Fire brigades, civil defence teams and town drainage crews need to empty flooded garages, underpasses and tunnels without sending people into the water. They need a tracked, amphibious drainage pump robot. It is driven by radio from dry ground, carries its own power, trails the discharge hoses behind it and can haul itself out if it bogs down. The crew looks after it in a plain municipal workshop, so worn parts must come out with ordinary tools. It may also have to supply oil to hand tools on site.

It is a middle-priced product: cost matters, but less than coming back out of the water. The maker builds special vehicles. It has its own machining, painting, plate work and welding, and the usual suppliers of forgings, mouldings, castings, rubber, electronics and hydraulics.

| Need | Target or limit |
|---|---|
| Output | 60 a year |
| Width, length, height, closed for travel | 1,800 x 2,400 x 1,600 mm at most |
| Mass with fluids, without payload | 2,100 kg at most |
| Payload (hoses and tools) | 150 kg |
| Greatest total flow | 1,200 m³/h |
| Greatest head, not at full flow | 15 m |
| Solids passed | up to 25 mm |
| Water left behind | 100 mm |
| Climb; side slope; step | 30°; 25°; 150 mm |
| Speed on the flat | at least 1.2 m/s |
| Wading | 0.8 m; must float if deeper |
| Self-recovery pull, at any distance from the anchor | at least 15 kN |
| Running time at full power | at least 4 h |
| Electrics | 12 V; controls and cables IP67 |
| Discharge | crew's DN200 lay-flat hoses, three-lug couplings, two lines at most |
| Tool supply | ISO 16028 couplers, 1/2 in |

---

## What the flood asks for

I size the drive for 2,000 kg: an estimated 1,850 kg with fluids, plus payload. On 30° that pulls back with 2,000 × 9.81 × 0.5 = 9.8 kN. The belt's cord runs at a radius of 267 mm, so each track needs 1,310 N m before rolling resistance.

Lifting 600 m³/h by 8 m takes 13 kW of water power, or about 19 kW at a pump shaft. Full flow at 15 m would take 24.5 kW of water power per pump. The brief doesn't ask for both at once, and I don't provide it.

## Five choices that set the layout

| Question | Chosen | Rejected |
|---|---|---|
| Power | Diesel driving oil pumps | Battery: 2 × 19 kW × 4 h = 152 kWh, about 1,000 kg at 0.15 kWh/kg |
| Pumps | Two, one per hose | One: 1,200 m³/h through a 180 mm coupling bore runs at 13 m/s and loses 8.7 m of velocity head; two lose 2.2 m |
| Ground contact | Rubber belt round three tyres a side, about 26 kPa on soft ground | Bare tyres at 1.2 bar: about 120 kPa, which sinks in silt |
| Travel drive | One motor a side through a 2:1 chain | Motor straight on the axle: 910 N m, short of 1,310 |
| Intake | Swings down to work | Fixed at working height: its front edge about 55 mm up, where the hull clears 125 |

## Oil and heat

Two oil circuits of 80 L/min at 170 bar carry 45 kW, and the fan takes 3 kW. At 90 % pump efficiency that is 54 kW, and the alternator can take about 3 kW more. A 60 kW engine covers that by only 5 %, so its speed at full load must be tested. It drives a triple gear pump directly. Seven valve sections serve travel, pumps, lift and tool couplers.

The fan draws 1.8 m³/s up through the cooler and blows it out through a duct in the lid. The hood's slots total about 0.16 m², so air enters at 11 m/s. That is fast, and full-load cooling must be proved.

## Pumps in a tunnel

The hull's underside is an upturned trough. A tunnel 666 mm wide holds both pumps, and a dry chain case lies on each side. Each pump is axial, with a 198.6 mm impeller in a 200 mm bore, driven directly by a 32 cm³ piston motor at 2,400 rpm.

Both hang in one cradle on pins 150 mm ahead of the rear plate. A rubber hump hose on the pivot axis joins each pump to its fixed outlet. The 32/20 ram has a 70 mm stroke and swings the cradle 5.7°. Lifting about 137 kg at 520 mm takes 700 N m, or 1.05 kN at the ram's shortest lever of 665 mm. Its rod side gives 8.3 kN. Lowering is limited to 40 bar, so a stone under the screen isn't met with full pressure.

## Driving three tyres at once

The 15:30 chain brings 1,760 N m at peak and 1,600 rated to the rear axle, and two more chains link the other axles. If the rear tyre carries nothing, the first link chain takes 1,310 / 0.0812 = 16.1 kN on the climb, against 20 kN allowed. A stall at peak torque would reach 21.7 kN, so the relief setting matters: for travel it must be 155 bar, which should hold the chain to 19.8 kN and leaves 1,600 N m. That is only 1 % under the limit, so the torque at a stall must be measured.

Each axle is 42CrMo4, necked to 51 mm beside its splines. Peak torque gives 68 MPa of shear there; bending by chains and wheel, and fatigue, are still to be worked out. It runs in two taper roller bearings behind a cassette seal.

The tyres' inflation tensions the belt. Tread lugs at 53 mm and belt guides at 84 mm do not mesh like gears; they drive by grip and bite.

## Staying afloat and getting out

The hull is welded and closed up to its rim at 1,222 mm. I estimate that it floats 990 mm deep fuelled and 1,050 loaded. Each chain case has a bilge pump at both ends, with outlets at 1,150.

The side pods add buoyancy and hold a removable 42 L fuel tank each. The tanks aren't joined, so fuel can't run to the low side on a bank.

The winch gives 26.7 kN on the first layer. With the drum full it gives 690 N m / 39 mm = 17.7 kN, still well above the 9.8 kN climb.

## Making sixty a year

Among the metal parts, only the track's small plates come in numbers that pay for press dies. Most others are cut from sheet, turned or cast in simple tooling.

| Pieces | Material | Process |
|---|---|---|
| Hull plates, keels, bearers, brackets | S235, mostly 5 mm | Laser-cut, bent where needed, welded |
| Pod skins and ends | S235, 3 mm | As above |
| Axle and motor plates, winch tray | S355, 5 to 12 mm | Laser-cut; tray bent |
| Most of hood, fuel tanks | DC01, 2 mm | Laser-cut, bent, welded |
| Stub axles | 42CrMo4 | Turned, hobbed, ground |
| Impellers | Stainless 316 | Investment-cast, tips ground |
| Vane bowls | Aluminium A356 | Sand-cast round one core |
| Pump shafts | Stainless 316 | Turned, ground |
| Intake screen | Stainless 304 | Laser-cut, sawn bars welded on |
| Track belts | Natural rubber with bought cord | Cured on a drum |
| Guides; backing plates | S355; DC01 | Stamped |

Engine, hydraulics, chains, tyres, winch and, apart from the controller board, the electrics are bought.

## Hoses and leads that move

The pump motors' hoses lie in level arcs over the intake box and end 290 mm ahead of the pivot, so they only straighten a little as the cradle drops. DN16 pressure hoses keep an inside radius of at least 100 mm. Fuses and isolator sit under the hood at 1,100 mm, above the estimated waterline. The stop button cuts the supply to the valves, the engine's run line and the winch contactor.

## Building and servicing

Hull and pods are welded and painted first, with each fuel tank painted apart. The assembled pump cradle goes up into the tunnel. Hubs are bolted on from outside; sprockets and chains come in from above and are guided on through the side openings. Then follow the fuel tanks, power pack, cooler, winch and panel. Belts go over soft tyres, which are then inflated, and the hood comes last.

In service the hood lifts on gas struts, five covers open the chain cases and bow (the side ones once belts and wheels are off), and a fuel tank lifts out through its own hatch.

## Check against the brief

| Target | Verdict |
|---|---|
| Size | Met: 1,574 x about 2,090 x 1,431 mm, against 1,800 x 2,400 x 1,600 |
| Mass 2,100 kg | Estimated 1,710 dry, 1,850 with fluids; to be weighed. This exceeds my own specification of 1,730, which must be corrected |
| Payload 150 kg | 75 kg on each pod; to be tested |
| 1,200 m³/h; 15 m | Expected at about 8 m of head, and at about 300 m³/h per pump; to be tested |
| Solids 25 mm | To be tested: the bars stand 25 mm apart, so a full-size stone has no clearance and may wedge; the gap must grow, and with it the equal one between the bars and the web above them, by as much as the test shows |
| 100 mm left | Missed where the flood is under about 300 mm to begin with, as the pumps can't start; from deeper water to be tested: the screen's rear edge is 93 mm up, so 7 mm of water covers it, and the pumps must be slowed to keep air out |
| Climb 30° | Torque met for the slope alone, 1,600 against 1,310 N m; the 290 left must cover rolling resistance and the hoses' drag, so these and the grip are to be tested |
| Side slope 25° | Met standing still: tipping about a track's centre needs a centre of gravity 1,387 mm up, almost the machine's full height; grip while driving across it to be tested |
| Step 150 mm | To be tested under the tracks; the belly clears only about 120 mm, so a 150 mm block between them is not passed |
| Speed | Met without slip: 53 rpm gives 1.48 m/s, against 1.2 |
| Wading, floating | To be tested; but it floats only from 990 mm, or 1,050 loaded, not 800. Is it enough that it wades until then? |
| Recovery 15 kN | To be tested: the winch gives 17.7 kN with a full drum, but a common 6 mm steel rope breaks at 21 to 23 kN, below the first layer's 26.7, so a rope that breaks at 53 kN, twice that pull, must replace it; a thicker one may have to be shorter to keep 15 kN with the drum full |
| Running time 4 h | Fuel suffices: 57 kW × 0.27 L/kWh is about 15 L/h, so 83 L lasts 5.4 h; cooling over that time to be tested |
| 12 V, IP67 | 12 V met; sealing to be tested |
| Hose and tool couplings | Met in type: two DN200 outlets with three lugs, and ISO 16028 1/2 in couplers on both pods; the lug spacing must be matched to the crew's hoses |
| Radio control | Receiver, antenna and two cameras are fitted, and a handset must be bought with them; but only a wired pendant works the winch, so its contactor needs a radio-switched output too; range out of a tunnel to be tested |
| Ordinary tools | Not shown: the slotted axle nuts need a hook spanner, which must come with the machine, and a trial strip-down must show what else is needed |
| 60 a year | Processes suit it |
| Middle price | Not costed; parts and hours must be priced before release |

The main weakness is starting. The pumps don't prime themselves and need about 0.3 m of water, so a shallower flood can't be started on. Between 100 and 300 mm that misses the brief: the intake box needs a vacuum pump and each outlet a flap, to be sized, at some cost and mass. The flap must be one that can be held open, or a pump run backward no longer flushes the screen. It also takes some head, so the flow and the 15 m must be tested with it fitted.

To the buyer: the model that follows doesn't yet have the new rope, travel relief, screen gap, priming or radio control of the winch. All but the gap hold up its release; the gap can be settled on the first machine.

design.py (build123d, millimetres) builds the pieces and their assembly, and ends with product, the parts list, where each made piece names the folder of its shop programs. Its other words: bodies: what moves as one, the first standing still; joins: how the copies of a body hold; joints: a tree, each at 0 in the pose drawn; stops: copies that meet at the end of a range; loops: pins that close a linkage; couples: gears, screws, belts and cables; rolls: how it runs on the floor; cables: drawn only; order: each copy with the way it comes from, and how far; show: about six seconds of the product at work; along: threaded on before the wire is fixed; bends: pressed aside as the other moves; carries: the load of its use; yearly: how many are made in a year; spec: the ratings, loads, sizes and flows of such a product; drives: what moves each axis; tools: tool points with their payload. Part 1 of 6:

FILE: design.py
"""Tracked amphibious drainage robot: a diesel engine feeds two travel motors and two DN200 axial pumps with oil.

x runs to the right seen from behind, y forward from the lower rear plate, z up from the floor.
"""

import functools
import math

from build123d import *


# Every laser-cut metal blank is brushed on both faces before it is bent or welded, which breaks its edges 0.3; they are drawn square

# Hull
PLATE, PLATE_R = 5, 6  # hull plate and its inside bend radius
HULL_X, HULL_L = 490, 1782  # half width; length between the lower end plates
MID_Y, WALL_X = HULL_L / 2, HULL_X - PLATE
KEEL_Z, CREASE_Z, NOSE_Z, DECK_Z = 125, 540, 890, 1222
NOSE_Y, DECK_Y, DECK_FLANGE = -95, 35, 60  # the bow repeats the stern
TUNNEL_X, ROOF_Z, TUNNEL_L = 333, 425, 1330  # pump tunnel: half width, underside of its roof, length
ROOF_TOP = ROOF_Z + PLATE
TAB_L, TAB_PLAY = PLATE, 0.3  # tabs of roof and keels end flush in their slots in the rear plate
ROOF_TABS, ROOF_TAB_W = (-280, -140, 0, 140, 280), 110
KEEL_TABS, KEEL_TAB_W = (225, 335), 80
WINDOW = (MID_Y, 870, 380, 300)  # hose window into each pod: y, z, length, height
RAIL, RAIL_T = 40, 4  # deck rail, an equal angle
LUG_T = 12
AXLE_PLATE_T, AXLE_PLATE_WINDOW = 12, (400, 195)
STUB_WEB, RAM_BEAM = (55, 8), (80, 12)  # length or depth, thickness
EYE_X, EYE_V, EYE_R, EYE_HOLE, EYE_REACH, EYE_FOOT = 478, -118, 24, 24, 26, 80
COCKS = ((-290, 497), (290, 497), (-245, 512))  # x, z: sump (emptied with a hand pump), coolant, fuel
COVER_W, COVER_H, COVER_Z = 448, 243, 278  # service covers of the chain cases and the bow
COVER_SCREWS = [(x, y) for x in (-208, -106, 0, 106, 208) for y in (-109, 109)] + [(x, 0) for x in (-212, 212)]
BOW_COVER_AT, BOW_FILLER_AT = (-235, 715), (125, 985)  # x, z: the cover before the oil filter, and the plugged oil filler
BOW_PLUGS, SIGHT_GLASS_AT = ((-404, 162), (404, 162), (0, 172)), (125, 365)  # x, z: drains of both chain cases and of the oil tank
BILGE_PORT_YS, BILGE_PORT_Z = (1730, 570), 1150  # outlets of the bow and stern pumps
SCUPPER, SCUPPER_D = (960, 622), 24  # y, z: the pod's drain into the hull

# Pods
POD_T, POD_R, POD_CROWN_R = 3, 4, 17
POD_X = 740
POD_END = ((105, 607), (48, 758), (48, 935), (120, 1125))  # y, z of the three facets
POD_LOW, POD_TOP, POD_FACE_Y = POD_END[0][1], POD_END[3][1], POD_END[1][0]
COUPLERS, DRAIN_COUPLER = ((552, 867), (642, 867)), (597, 818)  # x, z
HATCH_X, HATCH_Y, HATCH_W, HATCH_L, HATCH_RIM = 620, 325, 160, 350, 24
HATCH_T, HATCH_FRAME_T = 4, 8
HATCH_SCREWS = [(x, y) for x in (-68, 68) for y in (-160, 0, 160)]
GASKET, GASKET_SEATED = 2, 1.7
FUEL_W, FUEL_L, FUEL_H, FUEL_T, FUEL_R = 174, 595, 420, 2, 2  # 42 litres in each pod
FUEL_X, FUEL_Y, FUEL_LOW, FUEL_BOSSES = 609, 1297, 630, (-60, 60)  # the tank hangs 20 above the pod's floor
TANK_EAR, TANK_EAR_T, TANK_EAR_R = (130, 35, 100), 4, 5  # width, reach and drop of the angle on each end of a tank
TANK_BOLTS = [(x, 23) for x in (-45, 45)]  # from the middle of a tank's end
LEDGE_W, LEDGE_T, LEDGE_DROP = 26, 6, 60  # the straps across a pod that its tank hangs on
TANK_HATCH_W, TANK_HATCH_L, TANK_HATCH_RIM = 222, 714, 20  # the tank lifts out through it
TANK_HATCH_SCREWS = [(x, y) for x in (-101, 101) for y in (-320, -160, 0, 160, 320)] + [(0, y) for y in (-347, 347)]
NECK_D, FILLER_NECK_L, GROMMET_HOLE, GROMMET_D = 48, 86, 56, 66  # each filler neck rises through its hatch
FILLER_THREAD, BOSS_D, BOSS_H, BOSS_SPIGOT = 36, 50, 14, 44

# Hood and vent box
HOOD_T, HOOD_R = 2, 2
HOOD_FRONT_T, HOOD_FRONT_R = 4, 5  # carries the hinge lugs
DUCT, DUCT_Y, DUCT_LOW, DUCT_NOTCH = (556, 556), 1400, 1205, (70, 105)  # leads the hot air out of the hood
LINING, LINING_T, LINING_CORNER, LINING_Y = (660, 530), 10, 30, 455  # it ends 250 short of the tailpipe
HOOD_LOW, VISOR_LOW, HOOD_TOP, HOOD_FLANGE = 1227, 1274, 1310, 45
VISOR_X, VISOR_Y, HOOD_FRONT = 408, -47, HULL_L - DECK_Y
CAMERA_Z, CAMERA_THREAD = 1292, 12
VENT_X, VENT_Y, VENT_CORNER, VENT_EAVE, VENT_TOP = 420, 70, 88, 1406, 1431
VENT_SLOT, VENT_COLUMNS, VENT_PITCH = (24, 7), 13, 42
VENT_ROWS, VENT_ROW_PITCH, VENT_SLOT_Z = 5, 13, 1368
HINGE_X, HINGE_Y, HINGE_Z, HINGE_PIN, HINGE_LUG_T, HINGE_GAP = 330, HULL_L, 1205, 12, 8, 14
SEAL_W, SEAL_H, SEAL_WALL = 15, 8, 1.5  # the hollow hood seal
LATCH_Y, LATCH_Z, LATCH_SCREWS = 72, 1180, (-22, 22)  # toggle latches: sizes run up from their screws, and out from the side plate
LEVER_PIVOT, BAIL_PIVOT, BAIL_L = (27, 12), (11, 10), 66  # shut, the bail pulls 2 past the lever's pivot
LEVER_W, LATCH_T, LATCH_RIVET, BAIL_W, BAIL_WIRE = 26, 2, 5, 32, 4
LATCH_SWING, BAIL_FREE, BAIL_SWING = 60, 45, 90  # the open lever; the bail on it, when lifted off its keeper and when swung clear
STRUT_X, STRUT_FOOT, STRUT_HEAD = 426, (1500, 1020), (MID_Y + 6 * VENT_PITCH, 1255)  # gas struts: y, z of both pins
STRUT_OPEN, STRUT_TUBE, STRUT_POST_L = 704, 353, 53

# Panel on the upper facet of the rear plate: x across, v up the slope
PANEL_Z, PANEL_W, PANEL_H, PANEL_T = 1133, 424, 166, 3
PANEL_OPENING = (372, 124)
PANEL_SCREWS = [(x, v) for x in (-200, 0, 200) for v in (-73, 73)]
DISPLAY_AT, DISPLAY, DISPLAY_CUT = (22, 0), (174, 116), (148, 94)
DISPLAY_SCREWS = [(x, v) for x in (-80, 80) for v in (-52, 52)]
STOP_AT, BUTTON_AT, KEY_AT, SOCKET_AT = (-94, 38), (-94, -25), (-145, 26), (-147, -35)
PENDANT_AT, ELBOW_AT, LAMP_AT, LAMP_HOLE = (-208, 18), (-295, 6), (-152, -6), 8.2
CONDUIT_D, CONDUIT_CLIP_AT, CONDUIT_CLIP_H = 25, (-312, 798), 31
CONTROL_HOLE, SOCKET_HOLE = 22.3, 16.2  # IEC 60947-5-1 mounting hole; GX16 socket

# Winch
WINCH_Y, WINCH_Z, WINCH_FOOT = -100, 553, 75
WINCH_BOLTS = [(x, y) for x in (-71, 71) for y in (-38, 38)]
TRAY_X, TRAY_L, TRAY_LIP, CHEEK_T, CHEEK_TOP = 84, 170, 60, 12, 535
BRACE_L, BRACE_ANGLE = 108, 22
FAIRLEAD_Z, FAIRLEAD_BOLT_X, ROPE_D, ROPE_COIL_D = 505, 62, 6, 84
ROPE_WINDOW, ROPE_WINDOW_Z = (104, 22), FAIRLEAD_Z + 4  # in the tray's lip: the rope runs clear to the rollers from every layer and both ends of the drum
HOOK_AT, ROPE_EYE, ROPE_X = (16, -203, 486), 24, -20  # top of the rope's ferrule, and how far under it the hook hangs; where the rope leaves the drum

# Tracks: a corded belt over three tyres 21 x 9.5-10, whose cross lugs bite on the steel guides inside it
TRACK_X, BELT_W = 647, 280
TYRE_R, TYRE_W, RIM_R, RIM_W = 254, 236, 127, 190  # the tyres are 267 in radius when free: the belt holds them in with 4.6 kN
TREAD_LUGS, TREAD_GROOVE = 30, (18, 8)  # width and depth of the grooves
BELT_IN, BELT_OUT = 262, 272
CORD_GAP, CORD_T = 10, 3  # two bands of three polyester plies lie side by side in the middle of the belt's thickness
RIBS, RIB_H, RIB_EDGE_H, RIB_FOOT, RIB_TIP = 53, 16, 7, 26, 12
AXLE_Z = BELT_OUT + RIB_H
TRACK_BOLTS, BACKER_W, BACKER_T, BACKER_HOLE = (49, 99), 28, 3, 10.5
SHOULDER_D, SHOULDER_L, TRACK_THREAD_L = 10, 12, 7.5  # a track bolt's shoulder seats on the guide when the belt is squeezed by 1
BACKER_Z = SHOULDER_L - BACKER_T + BELT_IN - BELT_OUT
GUIDE_T, GUIDE_R, GUIDE_W, GUIDE_TIP_W, GUIDE_TO, GUIDE_H, GUIDE_CORNER = 8, 15, 36, 20, 129, 55, 4

PITCH, ROLLER, TOOTH_W = 25.4, 15.88, 15
MOTOR_TEETH, DRIVE_TEETH, LINK_TEETH, DRIVE_LINKS, AXLE_LINKS = 15, 30, 20, 46, 74
AXLE_PITCH = (AXLE_LINKS - LINK_TEETH) / 2 * PITCH
AXLE_YS = (MID_Y - AXLE_PITCH, MID_Y, MID_Y + AXLE_PITCH)
INNER_HUB_L, OUTER_HUB_L = 50, 42  # sprockets' lengths
MOTOR_ANGLE = 65  # of the drive chain above the horizontal
MOTOR_PILOT, MOTOR_PCD, MOTOR_SHAFT = 125, 160, 45  # ISO 3019-2 125 B4 flange
MOTOR_PLATE_W, MOTOR_PLATE_T, MOTOR_SLIDE = 190, 12, (-1, 5)  # the motor slides so far to set its chain
SPLINE_PLAY = 0.05  # a spline is its module, teeth, shift, pressure angle, the shaft's root and tip, and the bore's minor and major diameter
AXLE_SPLINE = (2.5, 22, 0.8, 20, (52.75, 59.5), (55, 60))  # JIS D 2001 60 x 22 x 2.5; the hob cuts its roots 0.6 deeper
MOTOR_SPLINE = (25.4 / 12, 17, 0, 30, (33.1, 38.1), (33.9, 38.8))  # ANSI B92.1, 1 1/2 in, 17 teeth, pitch 12/24
IDLER_TEETH, IDLER_STROKE, IDLER_HUB, IDLER_BOLT = 12, 120, (28, 32), 20
IDLER_WASHER = (21, 60, 4)  # ISO 7093 M20
POST_T, POST_FOOT, POST_HEAD, BRIDGE_W, BRIDGE_RISE = 10, 110, (128, 30), 50, 40  # an idler's post

# Wheel hubs: sizes along the axle run from the hull's outer face
HUB_FLANGE_D, HUB_FLANGE_T, HUB_PCD, HUB_BOLTS = 196, 11, 160, 6
HUB_SPIGOT, HUB_BARREL, HUB_L, HUB_SPIGOT_L = 108, 116, 98, 12
HUB_ORING, HUB_BOLT_HOLE = (180, 3), 12.5  # the ring lies outside the bolts, whose bonded seals need close holes
NIPPLE_Z, NIPPLE_TAP_DEPTH = 36, 8  # grease nipple between the bearings
AXLE_D, AXLE_COLLAR, AXLE_THREAD = 60, 70, 50
TAPER_OD, TAPER_T, TAPER_CUP, TAPER_CONE = 95, 23, 17.5, 23  # 32012 X
INNER_CONE, OUTER_CUP, SHIELD_T, CASSETTE_W = -14, 59, 0.3, 13  # backs of the inner cone and of the outer cup
INNER_CUP, OUTER_CONE, SPROCKET_FACE = INNER_CONE + TAPER_T, OUTER_CUP + TAPER_T, INNER_CONE - SHIELD_T
OUTER_CHAIN_X = HULL_X + SPROCKET_FACE - OUTER_HUB_L + TOOTH_W / 2
INNER_CHAIN_X = OUTER_CHAIN_X - INNER_HUB_L
AXLE_IN, AXLE_SEAT_IN, COLLAR_END, AXLE_SEAT_OUT, AXLE_OUT = -122, -104, 100, 156, 174
WHEEL_HUB_D, WHEEL_HUB_BOSS, WHEEL_HUB_FACE, WHEEL_HUB_L, WHEEL_PCD, WHEEL_BOLTS = 146, 88, 50, 58, 114.3, 5

# Water pumps: sizes along a pump run forward from the joint between bowl and wear ring
PORT_X, PORT_Z, PIVOT_Y, PUMP_Y = 155, 247, 150, 370
COUPLING_D, COUPLING_L, COUPLING_BORE, COUPLING_THREAD, COUPLING_THREAD_L = 234, 33, 180, 210, 20
STUB_D, STUB_NECK, STUB_BORE, STUB_FROM, STUB_BODY = 238, 228, 190, -22, 65  # the thread lies outside the plate, away from the weld
SPIGOT_D, SPIGOT_BEAD, SPIGOT_GAP = 203, (2, 8), 50  # ends of stub and bowl for 8 in hose
BELLOWS_L, BELLOWS_T, BELLOWS_HUMP, CLAMP_AT, CLAMP_W = 150, 6, 12, 56, 24  # the rubber hump hose that bends about the cradle's pivot
PUMP_BORE, BOWL_D, BOWL_FLANGE, BOWL_FLANGE_T, TIE_AT = 200, 214, 236, 16, 96
VANES, VANE_T, CONE_L, CAST_FILLET = 5, 7, 130, 3
WEAR_RING_D, WEAR_RING_L, INLET_D, INLET_L = 224, 110, 214, 24  # its mouth flares
TIE_HOLE = 13.5  # bowl and ring float on their bolts, and are centred on the impeller with feelers before these are tightened
IMPELLER_D, HUB_D, BLADES, BLADE_WRAP, BLADE_T, BLADE_EDGE, BLADE_ROOT, BLADE_FROM = 198.6, 90, 4, 84, 6, 2.5, 4, 11
INLET_LEAD, OUTLET_LEAD = 190, 310  # the blades are cambered from one to the other
IMPELLER_RIM, IMPELLER_BOSS, IMPELLER_BOSS_D, IMPELLER_WEB = (3, 78), (10, 50), 40, (20, 28)
PUMP_SHAFT, PUMP_SHAFT_END, PUMP_COLLAR, PUMP_KEY, SLEEVE_KEY = 25, 22, 31, (6, 6, 3.5), (8, 7, 4)
PUMP_BEARING_OD, PUMP_BEARING_W, PUMP_BEARINGS = 52, 15, (106, 226)  # 7205 B
COVER_FROM, HOUSING_NOSE, COVER_PCD, SEAL_D = 80, 96, 66, 41
SLEEVE_L, SLEEVE_D, SLEEVE_SCREW_Z, MOTOR_SHAFT_END = 80, 42, 20, (10, 52)  # the last: shoulder and end of the motor's 25 shaft, from its flange
PUMP_MOTOR_PILOT, PUMP_MOTOR_PCD, HOUSING_FLANGE_D, HOUSING_FLANGE_T = 100, 125, 150, 24  # ISO 3019-2 100 B4 flange
PILOT_H, PILOT_RECESS, MOTOR_ORING, MOTOR_GROOVE = 9, 10, (99, 2.5), (104, 3, 6.15)  # the groove's diameter, and its edges under the flange
SHIM_T, END_FLOAT = 0.5, 0.05  # the shim is chosen at assembly to leave this float

# Intake box and lift
BOX_X, BOX_H, BOX_L, BOX_T, BOX_SHEET, SCREEN_T = 300, 238, 380, 12, 4, 3
BOX_Y = PUMP_Y + WEAR_RING_L
BOX_FRONT, BOX_LOW = BOX_Y + BOX_L, PORT_Z - BOX_H / 2
HOUSING_END = BOX_FRONT - PUMP_Y + HOUSING_FLANGE_T
SLEEVE_FROM = HOUSING_END - MOTOR_SHAFT_END[0] - 0.5 - SLEEVE_L
PUMP_SHAFT_TO, PUMP_KEY_L = HOUSING_END - MOTOR_SHAFT_END[1] - 2, 32
PUMP_KEYS = (32, PUMP_SHAFT_TO - PUMP_KEY_L / 2 - 2)
SCREEN_GAP, SCREEN_BAR, SCREEN_BARS, SCREEN_SCREW_XS = 25, (4, 35), 20, (-270, 0, 270)  # bars on edge that pass 25 mm solids, 0.17 m2 clear
BOX_VENT_Z = 342  # lets the air out of the box as the water rises
BOX_WEB_H, BOX_WEB_NOTCH = BOX_H - SCREEN_BAR[1] - SCREEN_GAP, (60, 50)  # solids pass under the web, and both halves vent through its notch
PIVOT_D, PIVOT_THREAD, PIVOT_BOSS_D, PIVOT_BOSS, BUSH_OD = 20, 24, 50, (317, 346), 23
PIVOT_PLAY, PIVOT_WASHER_T = 0.25, 3  # the washers are chosen to suit both weldments
RAM_CLOSED, RAM_STROKE, RAM_HEAD_Z = 215, 70, 200  # the stroke lowers the screen to 55 above the floor
RAM_PIN, RAM_LUG_T, RAM_LUG_REACH, RAM_LUG_FOOT, RAM_GAP = 16, 10, 42, 80, 20
PUMP_MOTOR_PORTS, PUMP_PORT_AT, PUMP_DRAIN_AT = (-30, 30), (34, 138), (53, 45)  # on top of each motor: height, and distance from its flange
HOSE_Z, HOSE_BOW, ELBOW_Y, DRAIN_ELBOW_X = 397, 48, 440, 60  # the motors' hoses lie over the intake box in level arcs that leave their elbows at this angle
HOSE_ELBOW_R, HOSE_ELBOW_REACH = 16, 45
PUMP_UNIONS = [(side * (PORT_X + dx), ELBOW_Y) for side in (1, -1) for dx in PUMP_MOTOR_PORTS[::-1]]
DRAIN_UNIONS = [(side * DRAIN_ELBOW_X, ELBOW_Y) for side in (1, -1)]
SMALL_UNIONS = [(40, 1290), (-40, 1290), (0, 250)]  # both sides of the ram, and the intake's vent

# Engine bay
ENGINE_Y, CRANK_Z = 1090, 665  # flywheel housing's face
MOUNT_X, MOUNT_YS, MOUNT_H = 230, (560, 920), 50
BEARER_W, BEARER_H, BEARER_T, BEARER_L, PAD_D, PAD_T = 100, 68, 6, 480, 76, 12
BELL_D, BELL_PILOT, BELL_PCD, PUMP_PLATE_T = 356, 314.3, 333.4, 16  # SAE J617 no. 5 housing
OIL_PUMP_PILOT, OIL_PUMP_BOLTS = 101.6, 146  # SAE J744 B two-bolt flange
EXHAUST_AT, TAILPIPE_Y, TAILPIPE_D = (215, 880, 1020), 1000, 60
STAY_X, STAY_YS, STAY_ZS, STAY_W = 110, (640, 920), (1050, 1170), 36  # two stays hold the silencer to the engine
LID_Y, LID_W, LID_L, LID_RIM, LID_T, COLLAR_T = 1600, 440, 220, 30, 8, 12  # oil tank lid
LID_SCREWS = [(x, y) for x in (-205, -68, 68, 205) for y in (-95, 95)]
LID_TOP = ROOF_TOP + COLLAR_T + GASKET_SEATED + LID_T
FILTER_X, FILTER_D, FILTER_SCREWS = -135, 66, [(0, -58), (0, 58)]
STRAINER_X, STRAINER_D, STRAINER_SCREWS = 130, 100, [(0, -70), (0, 70)]
SUCTION_D, SUCTION_BEND, SUCTION_R, SUCTION_ELBOW = 76, 70, 255, 60  # hose DN63: angle and radius of its bend
FILLER_AT, OIL_SENSOR_AT, LID_VENT_AT = (30, 45), (-35, 45), (-45, -15)
BREATHER_AT, BRACKET_W, BRACKET_NOSE, BRACKET_DROP = (410, 1040, 1120), 60, 25, 60  # the oil tank breathes inside the hull, above the water
BAFFLE_X, BAFFLE_L, BAFFLE_H = -76, 350, 270  # the returning oil goes round it to the strainer
SHELF_W, SHELF_L, SHELF_DROP = 195, 480, 80
SHELF_X, FRONT_SHELF, REAR_SHELF = WALL_X - SHELF_W / 2, (1435, 660), (280, 880)  # y, z of their tops
VALVE_X, VALVE_PITCH, VALVE_SCREWS = 17, 46, [(x, y) for x in (-35, 35) for y in (-214, 214)]
BATTERY, BATTERY_Y, BATTERY_SCREWS = (175, 278, 190), -50, (-153, 153)  # EN 50342 size L3
BATTERY_FRAME = (192, 324, 10)
FUSE_SHELF, FUSE_SHELF_L = (1010, 1100), 200  # y, z: at the hand's reach under the open hood, behind the cooler
FUSE_BOX, FUSE_BOX_SCREWS = (126, 100, 70), (-75, 75)
SELECTOR_AT, SELECTOR, SELECTOR_BARB = (770, 1100), (90, 60, 40), 18  # y, z of the fuel selector on the left side plate
CONTROL_BOX, CONTROL_BOX_Y, CONTROL_BOX_SCREWS = (160, 260, 80), 40, [(x, y) for x in (-55, 55) for y in (-140, 140)]
CONTACTOR_Y, RADIO_Y, SMALL_UNIT_SCREWS = -170, 165, (-55, 55)
CLEANER_Y, CLEANER_SCREWS = -85, [(x, y) for x in (-60, 60) for y in (-70, 70)]
BOARD, BOARD_T, BOARD_Z = (130, 220), 1.6, 12
BOARD_ROWS = {-59: (-104, -58, 0, 58, 104), 11: (-70, 0, 70), 59: (-104, 0, 104)}  # x, and the ys of its screws: the middle row holds relay and valve plug against shaking
BOARD_HOLES = [(x, y) for x, ys in BOARD_ROWS.items() for y in ys]
SUPPLY_PEGS, SUPPLY_PEG_D = [(3.18, y) for y in (-6.17, 6.17)], 3  # Molex Mega-Fit 76829 header, from the middle of its pins
COOLER, COOLER_Y, COOLER_Z, COOLER_FEET = (700, 560, 110), DUCT_Y, 1090, [(x, y) for x in (-375, 375) for y in (-240, 240)]
COOLER_MOUNT_H, FAN_D, FAN_SCREW_AT, FAN_PORT_Z = 30, 510, 205, 88
SENSOR_AT, FRONT_CAMERA_V, ANTENNA_X = (40, 170), 20, 120
BILGE_BOW, BILGE_STERN = (410, BILGE_PORT_YS[0]), (435, 46)  # a pump at each end of a chain case keeps it dry at any trim

# Fasteners: across flats and height of hexagons, diameter and height of heads, clearance holes.
# Every screw that has no lock nut is set with medium thread locker, which also seals its thread.
HEXAGON = {6: (10, 4), 8: (13, 5.3), 10: (16, 6.4), 12: (18, 7.5), 20: (30, 12.5)}
CAP_HEAD = {3: (5.5, 3), 4: (7, 4), 5: (8.5, 5), 6: (10, 6), 8: (13, 8), 10: (16, 10), 12: (18, 12)}
BUTTON_HEAD = {5: (9.5, 2.75), 6: (10.5, 3.3), 8: (14, 4.4)}
LOCK_NUT = {8: (13, 6.8, 9.2), 10: (16, 8.4, 11.4), 12: (18, 10.8, 14.4), 16: (24, 14.8, 19.6), 20: (30, 18, 24)}
THIN_NUT = {(8, 1): (11, 2), (12, 1): (15, 2.5), (16, 1): (19, 2.8), (22, 1): (27, 5), (25, 1.5): (30, 3.5), (16, 1.5): (22, 6), (22, 1.5): (30, 7), (26, 1.5): (36, 8)}
BONDED_SEAL = {12: (18, 1.5), 16: (24, 1.5), 22: (30, 2), 24: (32, 2), 26: (35, 2)}  # outside diameter, thickness
WASHER = {10: (10.5, 20, 2), 12: (13, 24, 2.5), 16: (17, 30, 3), 20: (21, 37, PIVOT_WASHER_T)}
CLEAR = {3: 3.4, 4: 4.5, 5: 5.5, 6: 6.6, 8: 9, 10: 11, 12: 13.5}
COARSE = {3: 0.5, 4: 0.7, 5: 0.8, 6: 1, 8: 1.25, 10: 1.5, 12: 1.75, 16: 2, 24: 3}

X, Y, Z = Vector(1, 0, 0), Vector(0, 1, 0), Vector(0, 0, 1)
SIDES = (1, -1)  # right, left
LOW = (Align.CENTER, Align.CENTER, Align.MIN)
CUT = Mode.SUBTRACT


# ---------------------------------------------------------------- features that many pieces share


def rod(start, way, d, length, mode=Mode.ADD):
    """A round boss or hole in the part that is being built."""
    with Locations(Plane(start, z_dir=way)):
        Cylinder(d / 2, length, align=LOW, mode=mode)


def block(xs, ys, zs, radius=0, mode=Mode.ADD):
    """A pad or pocket between the limits given, with round upright corners."""
    box = Solid.make_box(abs(xs[1] - xs[0]), abs(ys[1] - ys[0]), abs(zs[1] - zs[0]), Plane((min(xs), min(ys), min(zs))))
    add(box.fillet(radius, box.edges().filter_by(Axis.Z)) if radius else box, mode=mode)


def holes(points, d):
    """Round holes in the sketch that is being drawn."""
    with Locations(*points):
        Circle(d / 2, mode=CUT)


def circle_of(count, d, start=0):
    return [(d / 2 * math.cos(a := math.radians(start + 360 * k / count)), d / 2 * math.sin(a)) for k in range(count)]


def chamfered(points):
    """The corners (r, z) of a turned section; a third number breaks that corner by so much."""
    out = []
    for k, (r, z, *size) in enumerate(points):
        for near in (points[k - 1], points[(k + 1) % len(points)]) if size else ():
            step = (Vector(*near[:2]) - Vector(r, z)).normalized() * size[0]
            out.append((r + step.X, z + step.Y))
        out += [] if size else [(r, z)]
    return out


def half_section(points):
    with BuildSketch(Plane.XZ) as section:
        Polygon(*chamfered(points), align=None)
    return section.sketch


def turned(points):
    with BuildPart() as part:
        revolve(half_section(points), axis=Axis.Z)
    return part.part


def folded(plane, points, t, radius):
    """Section of bent sheet: the points follow one face, the metal lies to their right, and radius is inside each bend."""
    face = [Vector(*p) for p in points]
    ways = [(b - a).normalized() for a, b in zip(face, face[1:])]
    rights = [Vector(w.Y, -w.X) for w in ways]
    back = [p + (a + b) * t / (1 + a.dot(b)) for p, a, b in zip(face, rights[:1] + rights, rights + rights[-1:])]
    radii = radius if isinstance(radius, tuple) else [radius] * (len(face) - 2)
    with BuildSketch(plane) as section:
        Polygon(*back, *face[::-1], align=None)
        for k, r in enumerate(radii, 1):
            inside, outside = (back[k], face[k]) if ways[k - 1].cross(ways[k]).Z < 0 else (face[k], back[k])
            fillet(section.vertices().sort_by_distance(outside)[0], r + t)
            fillet(section.vertices().sort_by_distance(inside)[0], r)
    return section.sketch


def ear(radius, hole, left, right):
    """A lug round the origin that widens to its foot between two points."""
    touch = [Vector(radius, 0).rotate(Axis.Z, math.degrees(math.atan2(p[1], p[0]) + way * math.acos(radius / math.hypot(*p)))) for p, way in ((right, 1), (left, -1))]
    with BuildSketch() as lug:
        Polygon(Vector(*left), Vector(*right), *touch, align=None)
        Circle(radius)
        Circle(hole / 2, mode=CUT)
    return lug.sketch


def frame(width, length, rim, radius, screws=(), d=0):
    """A rounded rectangle with screw holes, open inside its rim if it has one."""
    with BuildSketch() as outline:
        RectangleRounded(width, length, radius)
        if rim:
            RectangleRounded(width - 2 * rim, length - 2 * rim, radius / 2, mode=CUT)
        if screws:
            holes(screws, d)
    return outline.sketch


def hexagon(across, z):
    with BuildSketch(Plane.XY.offset(z)) as outline:
        RegularPolygon(across / 2, 6, major_radius=False)
    return outline.sketch


def keyed_bore(d, key):
    """A bore with its DIN 6885 keyway toward +x."""
    width, height, depth = key
    with BuildSketch() as bore:
        Circle(d / 2)
        Rectangle(round(d) / 2 + height - depth + 0.3, width + 0.04, align=(Align.MIN, Align.CENTER))
    return bore.sketch


def keyseat(d, key, middle, length):
    """The floor of a DIN 6885 keyseat on the +x side of a shaft along z."""
    with BuildSketch(Plane((d / 2 - key[2], 0, middle), x_dir=Z, z_dir=X)) as seat:
        SlotOverall(length, key[0])
    return seat.sketch


def spline_flanks(spline, bore=False):
    """Root, middle and tip points of each flank of an involute spline with a tooth toward +x, or of the bore that takes it."""
    module, teeth, shift, pressure, *sizes = spline
    (root, tip), pitch, angle = sizes[bore], module * teeth / 2, math.radians(pressure)
    half = (math.pi / 2 + 2 * shift * math.tan(angle)) / teeth + bore * SPLINE_PLAY / pitch
    flank = []
    for r in (root / 2, (root + tip) / 4, tip / 2):
        roll = math.acos(pitch * math.cos(angle) / r)
        flank.append((r, math.degrees(half + math.tan(angle) - angle - math.tan(roll) + roll)))
    return [[(X * r).rotate(Axis.Z, 360 * k / teeth + way * turn) for r, turn in flank[::-way]] for k in range(teeth) for way in (-1, 1)]


@functools.cache
def splined(spline, bore=False):
    flanks = spline_flanks(spline, bore)
    with BuildSketch() as section:
        with BuildLine():
            for flank, following in zip(flanks, flanks[1:] + flanks[:1]):
                ThreePointArc(*flank)
                Line(flank[-1], following[0])
        make_face()
    return section.sketch


def spline_radius(spline):
    return spline[-2][1] / 2


def spline_bore(spline):
    """The hole that is made before the broach goes through."""
    return spline[-1][0] - 0.1


def facing(origin, z_dir, x_dir=None):
    return Plane(origin, x_dir=x_dir, z_dir=z_dir).location


def pitch_radius(teeth):
    return PITCH / 2 / math.sin(math.pi / teeth)


def centre_distance(big, small, links):
    distance = links * PITCH / 2
    for _ in range(12):
        lean = math.asin((pitch_radius(big) - pitch_radius(small)) / distance)
        distance = (links - (big + small) / 2 - (big - small) * lean / math.pi) * PITCH / 2 / math.cos(lean)
    return distance


def swing(pivot, foot, head, length):
    """How far a lever turns while the strut from foot to head grows to this length."""
    a, b = math.dist(pivot, foot), math.dist(pivot, head)
    near, far = (math.acos((a * a + b * b - c * c) / (2 * a * b)) for c in (math.dist(foot, head), length))
    return math.degrees(far - near)


# Places that follow from the sizes
FACET_LEAN = math.atan2(DECK_Y - NOSE_Y, DECK_Z - NOSE_Z)
FACET = Plane((0, NOSE_Y + (PANEL_Z - NOSE_Z) * math.tan(FACET_LEAN), PANEL_Z), x_dir=X, z_dir=(0, -math.cos(FACET_LEAN), math.sin(FACET_LEAN)))
ABOUT_TURN = Pos(0, HULL_L) * Rot(0, 0, 180)  # stern to bow, right to left
CHINE_LEAN = math.atan2(-NOSE_Y, NOSE_Z - CREASE_Z)
CHINE = Plane((0, 0, CREASE_Z), x_dir=X, z_dir=(0, -math.cos(CHINE_LEAN), -math.sin(CHINE_LEAN)))
BOW_COVER = CHINE.shift_origin(CHINE.from_local_coords((-BOW_COVER_AT[0], (BOW_COVER_AT[1] - CREASE_Z) / math.cos(CHINE_LEAN))))
BOW_FILLER = FACET.shift_origin(FACET.from_local_coords((-BOW_FILLER_AT[0], (BOW_FILLER_AT[1] - PANEL_Z) / math.cos(FACET_LEAN))))
BOW_BOSSES = [Plane((-x, 0, z), z_dir=-Y) for x, z in (*BOW_PLUGS, SIGHT_GLASS_AT)] + [BOW_FILLER]  # on the front plate, before it is turned about
COVER_YS = [y + AXLE_PITCH / 2 for y in AXLE_YS[:2]]
DRIVE_DISTANCE = centre_distance(DRIVE_TEETH, MOTOR_TEETH, DRIVE_LINKS)
MOTOR_Y = AXLE_YS[0] + DRIVE_DISTANCE * math.cos(math.radians(MOTOR_ANGLE))
MOTOR_Z = AXLE_Z + DRIVE_DISTANCE * math.sin(math.radians(MOTOR_ANGLE))
POST_X, IDLER_Z = (INNER_CHAIN_X + OUTER_CHAIN_X) / 2, AXLE_Z + pitch_radius(LINK_TEETH) + pitch_radius(IDLER_TEETH) * math.cos(math.pi / IDLER_TEETH)
FUEL_TOP = FUEL_LOW + FUEL_H
RAM_HEAD = (BOX_FRONT + RAM_LUG_REACH, RAM_HEAD_Z)
RAM_FOOT = (RAM_HEAD[0] + math.sqrt(RAM_CLOSED ** 2 - (ROOF_Z - RAM_LUG_REACH - RAM_HEAD_Z) ** 2), ROOF_Z - RAM_LUG_REACH)
STRUT_L = math.dist(STRUT_FOOT, STRUT_HEAD)
LIFT_ANGLE = swing((PIVOT_Y, PORT_Z), RAM_FOOT, RAM_HEAD, RAM_CLOSED + RAM_STROKE)
HOOD_ANGLE = swing((HINGE_Y, HINGE_Z), STRUT_FOOT, STRUT_HEAD, STRUT_OPEN)


# ---------------------------------------------------------------- hull


def hull_end():
    section = folded(Plane.YZ, [(0, KEEL_Z), (0, CREASE_Z), (NOSE_Y, NOSE_Z), (DECK_Y, DECK_Z), (DECK_Y + DECK_FLANGE, DECK_Z)], PLATE, PLATE_R)
    with BuildPart() as plate:
        extrude(section, amount=WALL_X, both=True)
    return plate.part


def make_rear_plate():
    with BuildPart() as plate:
        add(hull_end())
        with BuildSketch(Plane.XZ):
            with Locations((-PORT_X, PORT_Z), (PORT_X, PORT_Z)):
                Circle(STUB_NECK / 2 + 0.2)
            with Locations(*[(x, ROOF_Z + PLATE / 2) for x in ROOF_TABS]):
                Rectangle(ROOF_TAB_W + TAB_PLAY, PLATE + TAB_PLAY)
            with Locations(*[(side * (TUNNEL_X + PLATE / 2), z) for side in SIDES for z in KEEL_TABS]):
                Rectangle(PLATE + TAB_PLAY, KEEL_TAB_W + TAB_PLAY)
            with Locations(*COCKS):
                Circle(8.2)
        extrude(amount=-PLATE, mode=CUT)
        with BuildSketch(FACET):
            RectangleRounded(*PANEL_OPENING, 6)
            with Locations(*PANEL_SCREWS):
                Circle(2.5)  # M5
            with Locations(ELBOW_AT):
                Circle(12.7)
        extrude(amount=-PLATE, mode=CUT)
    return plate.part


def make_front_plate():
    with BuildPart() as plate:
        add(hull_end())
        with BuildSketch(FACET):
            with Locations((0, FRONT_CAMERA_V), (ANTENNA_X, FRONT_CAMERA_V)):
                Circle(CAMERA_THREAD / 2 + 0.2)
            with Locations((-ANTENNA_X, FRONT_CAMERA_V)):  # the intake's vent
                Circle(8.2)
        extrude(amount=-PLATE, mode=CUT)
        with BuildSketch(BOW_COVER):
            RectangleRounded(*AXLE_PLATE_WINDOW, 8)
        extrude(amount=-PLATE, mode=CUT)
        for seat in BOW_BOSSES:
            rod(seat.origin, -seat.z_dir, BOSS_SPIGOT + 0.3, PLATE, CUT)
    return plate.part


def make_side_plate():
    stern = [(0, KEEL_Z), (0, CREASE_Z), (NOSE_Y, NOSE_Z), (DECK_Y, DECK_Z)]
    with BuildPart() as plate:
        with BuildSketch(Plane.YZ) as outline:
            Polygon(*[(HULL_L - y, z) for y, z in stern], *stern[::-1], align=None)
            fillet(outline.vertices().filter_by(lambda v: v.Y > CREASE_Z + 1), PLATE_R + PLATE)
            holes([(y, AXLE_Z) for y in AXLE_YS], HUB_SPIGOT + 2)
            holes([(y + a, AXLE_Z + b) for y in AXLE_YS for a, b in circle_of(HUB_BOLTS, HUB_PCD)], CLEAR[12])
            holes([(LATCH_Y + dy, LATCH_Z) for dy in LATCH_SCREWS], 5)  # M5
            with Locations(WINDOW[:2]):
                RectangleRounded(*WINDOW[2:], 60, mode=CUT)
            with Locations(*[(y, COVER_Z) for y in COVER_YS]):
                RectangleRounded(*AXLE_PLATE_WINDOW, 8, mode=CUT)
            holes([(y, BILGE_PORT_Z) for y in BILGE_PORT_YS], 26.4)
            holes([SCUPPER], SCUPPER_D)
            holes([(SELECTOR_AT[0] + dy, SELECTOR_AT[1]) for dy in SMALL_UNIT_SCREWS], 5)  # M5
        extrude(amount=PLATE)
    return plate.part


def make_keel(side):
    """Floor and inner wall of a chain case."""
    section = folded(Plane.XZ.offset(-PLATE), [(TUNNEL_X, ROOF_Z), (TUNNEL_X, KEEL_Z), (WALL_X, KEEL_Z)][::-1], PLATE, PLATE_R)
    with BuildPart() as keel:
        extrude(section, amount=HULL_L - 2 * PLATE, dir=Y)
        for z in KEEL_TABS:
            block((TUNNEL_X, TUNNEL_X + PLATE), (PLATE - TAB_L, PLATE), (z - KEEL_TAB_W / 2, z + KEEL_TAB_W / 2))
        rod((TUNNEL_X, PIVOT_Y, PORT_Z), X, PIVOT_BOSS_D + 0.3, PLATE, CUT)
        if side < 0:
            rod((TUNNEL_X, *SENSOR_AT), X, 16.4, PLATE, CUT)  # for the depth sensor
            mirror(about=Plane.YZ, mode=Mode.REPLACE)
    return keel.part


def make_tunnel_roof():
    with BuildPart() as roof:
        with BuildSketch():
            with Locations((0, MID_Y)):
                Rectangle(2 * (TUNNEL_X + PLATE), HULL_L - 2 * PLATE)
            with Locations(*[(x, PLATE) for x in ROOF_TABS]):
                Rectangle(ROOF_TAB_W, 2 * TAB_L)
            with Locations((0, LID_Y)):
                RectangleRounded(LID_W - 2 * LID_RIM, LID_L - 2 * LID_RIM, 10, mode=CUT)
            holes(PUMP_UNIONS, 26.4)
            holes(SMALL_UNIONS + DRAIN_UNIONS, 16.4)
        extrude(amount=PLATE)
    return roof.part


def make_tank_floor():  # closes the bow end of the tunnel into the oil tank, 70 litres and air
    floor_z = KEEL_Z + PLATE_R + PLATE
    with BuildPart() as floor:
        extrude(folded(Plane.YZ, [(HULL_L - PLATE, floor_z), (TUNNEL_L, floor_z), (TUNNEL_L, ROOF_Z)], PLATE, PLATE_R), amount=TUNNEL_X, both=True)
    return floor.part


def make_tank_baffle():
    return make_bar(BAFFLE_L, BAFFLE_H, PLATE)


def make_cover_frame():
    with BuildPart() as part:
        extrude(frame(COVER_W, COVER_H, HATCH_RIM, 16, COVER_SCREWS, 6), amount=HATCH_FRAME_T)  # M6
    return part.part


def make_cover_gasket():
    with BuildPart() as gasket:
        extrude(frame(COVER_W, COVER_H, HATCH_RIM, 16, COVER_SCREWS, CLEAR[6]), amount=GASKET)
    return gasket.part


def make_service_cover():
    with BuildPart() as cover:
        extrude(frame(COVER_W, COVER_H, 0, 16, COVER_SCREWS, CLEAR[6]), amount=HATCH_T)
    return cover.part


def make_deck_rail():
    with BuildPart() as rail:
        with BuildSketch():
            Polygon((0, 0), (RAIL, 0), (RAIL, RAIL_T), (RAIL_T, RAIL_T), (RAIL_T, RAIL), (0, RAIL), align=None)
        extrude(amount=MID_Y - DECK_Y - DECK_FLANGE, both=True)
    return rail.part


def make_axle_plate():  # backs the side plate from keel to chain bridges
    low = KEEL_Z + PLATE
    with BuildPart() as plate:
        with BuildSketch(Plane.YZ):
            with Locations((MID_Y, (low + ROOF_Z) / 2)):
                Rectangle(HULL_L - 2 * PLATE, ROOF_Z - low)
            with Locations(*[(y, COVER_Z) for y in COVER_YS]):
                RectangleRounded(*AXLE_PLATE_WINDOW, 30, mode=CUT)
            holes([(y, AXLE_Z) for y in AXLE_YS], HUB_SPIGOT + 0.3)
            holes([(y + a, AXLE_Z + b) for y in AXLE_YS for a, b in circle_of(HUB_BOLTS, HUB_PCD)], 12)  # M12
        extrude(amount=AXLE_PLATE_T)
    return plate.part


def make_motor_plate():  # reaches down to the keel's floor
    drop, way = MOTOR_Z - KEEL_Z - PLATE - PLATE_R, X.rotate(Axis.Z, MOTOR_ANGLE)
    with BuildPart() as plate:
        with BuildSketch():
            with Locations((0, (MOTOR_PLATE_W / 2 - drop) / 2)):
                RectangleRounded(MOTOR_PLATE_W, drop + MOTOR_PLATE_W / 2, 20)
            for centres, d in (([(0, 0)], MOTOR_PILOT + 0.8), (circle_of(4, MOTOR_PCD, 45), CLEAR[12])):
                with Locations(*[Vector(*spot) + way * sum(MOTOR_SLIDE) / 2 for spot in centres]):
                    SlotCenterToCenter(MOTOR_SLIDE[1] - MOTOR_SLIDE[0], d, rotation=MOTOR_ANGLE, mode=CUT)
        extrude(amount=MOTOR_PLATE_T)
    return plate.part


def make_bar(width, length, t):
    with BuildPart() as bar:
        Box(width, length, t, align=LOW)
    return bar.part


def make_winch_brace():  # closes a torsion box with roof and rear plate, behind the winch tray
    return make_bar(2 * (TUNNEL_X + PLATE), BRACE_L, PLATE)


def make_winch_knee():  # stands on the brace behind a cheek
    slope = math.radians(BRACE_ANGLE)
    high = Vector(PLATE, ROOF_TOP + BRACE_L * math.sin(slope)) + Vector(math.sin(slope), math.cos(slope)) * PLATE
    near, far = (high + Vector(math.cos(slope), -math.sin(slope)) * along for along in (8, BRACE_L - 8))
    with BuildPart() as knee:
        with BuildSketch(Plane.YZ):
            Polygon((PLATE, CHEEK_TOP), (PLATE, near.Y + 10), near, far, far + Y * 10, (PLATE + 15, CHEEK_TOP), align=None)
        extrude(amount=CHEEK_T)
    return knee.part


def make_stub_web():  # leads an outlet's thrust into the roof
    return make_bar(STUB_WEB[0], ROOF_Z - PORT_Z - STUB_D / 2, STUB_WEB[1])


def make_ram_beam():  # spans the tunnel at the ram's foot
    return make_bar(2 * TUNNEL_X, *RAM_BEAM)


def make_mount_pad():  # M12
    with BuildPart() as pad:
        rod((0, 0, 0), Z, PAD_D, PAD_T)
        rod((0, 0, 0), Z, 12, PAD_T, CUT)
    return pad.part


def make_chain_bridge():  # ties the keel to the side plate, on which its leg laps, and holds the top of a post
    half = (WALL_X - TUNNEL_X - PLATE) / 2
    with BuildPart() as bridge:
        extrude(folded(Plane.XZ, [(half, BRIDGE_RISE), (half, 0), (-half, 0)], PLATE, PLATE_R), amount=BRIDGE_W / 2, both=True)
    return bridge.part


def make_tensioner_post():  # stands between the two chain lines
    low, (head, height), slot = KEEL_Z + PLATE, POST_HEAD, IDLER_BOLT + 0.5
    shoulder = head / 2 + 1 + BRIDGE_W
    half = [(POST_FOOT / 2, low), (shoulder, ROOF_Z - 20), (shoulder, ROOF_Z), (head / 2, ROOF_Z), (head / 2, ROOF_Z + height)]
    with BuildPart() as post:
        with BuildSketch(Plane.YZ):
            Polygon(*half, *[(-y, z) for y, z in half[::-1]], align=None)
            with Locations((0, IDLER_Z)):
                SlotCenterToCenter(2 * IDLER_STROKE, slot, rotation=90, mode=CUT)
        extrude(amount=POST_T / 2, both=True)
    return post.part


def make_engine_bearer():
    with BuildPart() as bearer:
        extrude(folded(Plane.XZ, [(-BEARER_W / 2, 0), (-BEARER_W / 2, BEARER_H), (BEARER_W / 2, BEARER_H), (BEARER_W / 2, 0)], BEARER_T, 8), amount=BEARER_L / 2, both=True)
        for y in MOUNT_YS:
            rod((0, y - sum(MOUNT_YS) / 2, BEARER_H), -Z, CLEAR[12], BEARER_T, CUT)
    return bearer.part


def shelf_holes():
    """x, y and diameter of the holes in each shelf, tapped M5 where that is 5; +x is toward the side plate."""
    return {
        "valve": [(VALVE_X + x, y, CLEAR[8]) for x, y in VALVE_SCREWS],
        "battery": [(0, -BATTERY_Y - y, CLEAR[8]) for y in BATTERY_SCREWS],
        "fuse": [(0, y, 5) for y in FUSE_BOX_SCREWS],
        "control": [(x, -CONTROL_BOX_Y - y, 5) for x, y in CONTROL_BOX_SCREWS] + [(x, -CONTACTOR_Y, 5) for x in SMALL_UNIT_SCREWS],
        "cleaner": [(x, CLEANER_Y + y, CLEAR[8]) for x, y in CLEANER_SCREWS] + [(x, RADIO_Y, 5) for x in SMALL_UNIT_SCREWS],
    }


def make_shelf(use):
    half = (FUSE_SHELF_L if use == "fuse" else SHELF_L) / 2
    with BuildPart() as shelf:
        extrude(folded(Plane.YZ, [(-half, -SHELF_DROP), (-half, 0), (half, 0), (half, -SHELF_DROP)], PLATE, PLATE_R), amount=SHELF_W / 2, both=True)
        with BuildSketch(Plane.XZ):  # the flanges taper into gussets
            Polygon((-SHELF_W / 2, -35), (-SHELF_W / 2, -SHELF_DROP), (SHELF_W / 2 - 60, -SHELF_DROP), align=None)
        extrude(amount=half, both=True, mode=CUT)
        for x, y, d in shelf_holes()[use]:
            rod((x, y, 0), -Z, d, PLATE, CUT)
    return shelf.part


def wall_bracket(x, hole):
    """An angle on the right side plate, from the hole in its top at this x."""
    with BuildPart() as bracket:
        extrude(folded(Plane.XZ, [(-BRACKET_NOSE, 0), (WALL_X - x, 0), (WALL_X - x, -BRACKET_DROP)], PLATE, PLATE_R), amount=BRACKET_W / 2, both=True)
        rod((0, 0, 0), -Z, hole, PLATE, CUT)
    return bracket.part


def make_cooler_bracket():
    return wall_bracket(COOLER_FEET[-1][0], CLEAR[8])


def make_breather_bracket():
    return wall_bracket(BREATHER_AT[0], 16.4)


def make_lifting_eye():
    with BuildPart() as eye:
        extrude(ear(EYE_R, EYE_HOLE, (-EYE_FOOT / 2, -EYE_REACH), (EYE_FOOT / 2, -EYE_REACH)), amount=LUG_T)
    return eye.part


def make_winch_tray():
    low = WINCH_Z - WINCH_FOOT - PLATE
    with BuildPart() as tray:
        extrude(folded(Plane.YZ, [(0, low), (-TRAY_L, low), (-TRAY_L, low + TRAY_LIP)], PLATE, PLATE_R), amount=TRAY_X, both=True)
        for x, y in WINCH_BOLTS:
            rod((x, WINCH_Y + y, low), Z, CLEAR[8], PLATE, CUT)
        with BuildSketch(Plane.XZ.offset(TRAY_L)):
            with Locations((0, ROPE_WINDOW_Z)):
                RectangleRounded(*ROPE_WINDOW, ROPE_D / 2)
            with Locations(*[(side * FAIRLEAD_BOLT_X, FAIRLEAD_Z) for side in SIDES]):
                Circle(CLEAR[8] / 2)
        extrude(amount=-PLATE, mode=CUT)
    return tray.part

def make_winch_cheek():
    low = WINCH_Z - WINCH_FOOT - PLATE
    with BuildPart() as cheek:
        with BuildSketch(Plane.YZ) as outline:
            Polygon((0, ROOF_TOP), (0, CHEEK_TOP), (-60, low + 17), (-130, low + 17), (-165, low + 57), (-195, low + 57), (-195, low - 4), (-60, ROOF_TOP), align=None)
            fillet(outline.vertices().filter_by(lambda v: v.X < -1), 6)
        extrude(amount=CHEEK_T)
    return cheek.part


def make_tank_collar():
    with BuildPart() as collar:
        extrude(frame(LID_W, LID_L, LID_RIM, 20, LID_SCREWS, 8), amount=COLLAR_T)  # M8
    return collar.part


def make_tank_gasket():
    with BuildPart() as gasket:
        extrude(frame(LID_W, LID_L, LID_RIM, 20, LID_SCREWS, CLEAR[8]), amount=GASKET)
    return gasket.part


LID_UNIT_SCREWS = [(middle + x, y) for middle, screws in ((FILTER_X, FILTER_SCREWS), (STRAINER_X, STRAINER_SCREWS)) for x, y in screws]


def make_tank_lid():
    with BuildPart() as lid:
        with BuildSketch():
            add(frame(LID_W, LID_L, 0, 20, LID_SCREWS, CLEAR[8]))
            holes([(FILTER_X, 0)], FILTER_D + 1)
            holes([(STRAINER_X, 0)], STRAINER_D + 1)
            holes(LID_UNIT_SCREWS, 8)  # M8
            holes([LID_VENT_AT], 16.4)
            holes([FILLER_AT, OIL_SENSOR_AT], BOSS_SPIGOT + 0.3)
        extrude(amount=LID_T)
    return lid.part


# ---------------------------------------------------------------- pods and fuel tanks


def facet_y(z):
    """Where the end of a pod lies at this height."""
    (y0, z0), (y1, z1) = POD_END[:2] if z < POD_END[1][1] else POD_END[2:]
    return y0 + (y1 - y0) * (z - z0) / (z1 - z0)


def make_pod_skin(side):
    low, high = POD_LOW + POD_R + POD_T, POD_TOP - POD_CROWN_R - POD_T  # the edges run straight through both bends
    end = [(facet_y(low), POD_LOW), (facet_y(low), low), *POD_END[1:3], (facet_y(high), high), (facet_y(high), POD_TOP)]
    section = folded(Plane.XZ, [(HULL_X, POD_TOP), (POD_X, POD_TOP), (POD_X, POD_LOW), (HULL_X, POD_LOW)], POD_T, (POD_CROWN_R, POD_R))
    with BuildPart() as skin:
        extrude(section, amount=HULL_L, dir=Y)
        with BuildSketch(Plane.YZ):
            Polygon(*[(HULL_L - y, z) for y, z in end], *end[::-1], align=None)
        extrude(amount=POD_X, mode=Mode.INTERSECT)
        with BuildSketch(Plane.XY.offset(POD_TOP)):
            with Locations((HATCH_X, HATCH_Y)):
                RectangleRounded(HATCH_W - 2 * HATCH_RIM, HATCH_L - 2 * HATCH_RIM, 8)
            with Locations((FUEL_X, FUEL_Y)):
                RectangleRounded(TANK_HATCH_W - 2 * TANK_HATCH_RIM, TANK_HATCH_L - 2 * TANK_HATCH_RIM, 8)
        extrude(amount=-POD_T, mode=CUT)
        if side < 0:
            mirror(about=Plane.YZ, mode=Mode.REPLACE)
    return skin.part


def make_pod_end(side, couplers):
    low, high, outer = POD_LOW + POD_T + 1.1, POD_TOP - POD_T, POD_X - POD_T
    points = [(facet_y(low), low), *POD_END[1:3], (facet_y(high), high)]
    with BuildPart() as end:
        extrude(folded(Plane.YZ.offset(HULL_X), [(facet_y(low - 1.1), low - 1.1), *points[1:]], POD_T, POD_R), amount=outer - HULL_X, dir=X)
        for z, radius in ((low, POD_R + 1), (high, POD_CROWN_R + 2)):  # corners that clear the bends of the skin
            fillet(end.edges().filter_by(lambda e: abs(e.length - POD_T) < 0.01).sort_by_distance((outer, facet_y(z), z))[0], radius)
        if couplers:
            for (x, z), d in zip((*COUPLERS, DRAIN_COUPLER), (22.4, 22.4, 16.4)):
                rod((x, POD_FACE_Y, z), Y, d, POD_T, CUT)
        if side < 0:
            mirror(about=Plane.YZ, mode=Mode.REPLACE)
    return end.part


def make_hatch_frame():
    with BuildPart() as part:
        extrude(frame(HATCH_W, HATCH_L, HATCH_RIM, 16, HATCH_SCREWS, 6), amount=HATCH_FRAME_T)  # M6
    return part.part


def make_hatch_gasket():
    with BuildPart() as gasket:
        extrude(frame(HATCH_W, HATCH_L, HATCH_RIM, 16, HATCH_SCREWS, CLEAR[6]), amount=GASKET)
    return gasket.part


def make_hatch():
    with BuildPart() as hatch:
        extrude(frame(HATCH_W, HATCH_L, 0, 16, HATCH_SCREWS, CLEAR[6]), amount=HATCH_T)
    return hatch.part


def make_filler_frame():
    with BuildPart() as part:
        extrude(frame(TANK_HATCH_W, TANK_HATCH_L, TANK_HATCH_RIM, 16, TANK_HATCH_SCREWS, 6), amount=HATCH_FRAME_T)  # M6
    return part.part


def make_filler_gasket():
    with BuildPart() as gasket:
        extrude(frame(TANK_HATCH_W, TANK_HATCH_L, TANK_HATCH_RIM, 16, TANK_HATCH_SCREWS, CLEAR[6]), amount=GASKET)
    return gasket.part


def make_filler_hatch():
    with BuildPart() as hatch:
        extrude(frame(TANK_HATCH_W, TANK_HATCH_L, 0, 16, TANK_HATCH_SCREWS, CLEAR[6]), amount=HATCH_T)
        rod((0, FUEL_BOSSES[1], 0), Z, GROMMET_HOLE, HATCH_T, CUT)
    return hatch.part


FILLER_NECK_TAP, NECK_BORE, NECK_THREAD_L, NECK_RELIEF = 18, 26, 12, 3.15
FILLER_NECK = [  # M36 x 1.5 outside below and inside on top
    (NECK_BORE / 2, -NECK_THREAD_L), (FILLER_THREAD / 2, -NECK_THREAD_L, 1), (FILLER_THREAD / 2, -NECK_RELIEF), (FILLER_THREAD / 2 - 1.25, -NECK_RELIEF), (FILLER_THREAD / 2 - 1.25, 0),
    (NECK_D / 2, 0, 0.5), (NECK_D / 2, FILLER_NECK_L, 1), (FILLER_THREAD / 2, FILLER_NECK_L), (FILLER_THREAD / 2, FILLER_NECK_L - FILLER_NECK_TAP), (FILLER_THREAD / 2 - 0.75, FILLER_NECK_L - FILLER_NECK_TAP),
    (FILLER_THREAD / 2 - 0.75, FILLER_NECK_L - FILLER_NECK_TAP - 6), (NECK_BORE / 2, FILLER_NECK_L - FILLER_NECK_TAP - 12)]


def make_filler_neck():
    return turned(FILLER_NECK)


def make_fuel_tank_body():  # top, one side and floor
    edge = FUEL_T - FUEL_W / 2
    with BuildPart() as body:
        extrude(folded(Plane.XZ, [(edge, FUEL_H), (FUEL_W / 2, FUEL_H), (FUEL_W / 2, 0), (edge, 0)], FUEL_T, FUEL_R), amount=FUEL_L / 2 - FUEL_T, both=True)
        chamfer(body.edges().filter_by(Axis.Z).group_by(Axis.X)[0], FUEL_R)
        for y in FUEL_BOSSES:
            rod((0, y, FUEL_H), -Z, BOSS_SPIGOT + 0.3, FUEL_T, CUT)
    return body.part


def make_fuel_tank_cover():  # the other side and both ends
    x, y = FUEL_W / 2, FUEL_L / 2
    with BuildPart() as cover:
        extrude(folded(Plane.XY, [(x, -y), (-x, -y), (-x, y), (x, y)], FUEL_T, FUEL_R), amount=FUEL_H, dir=Z)
    return cover.part
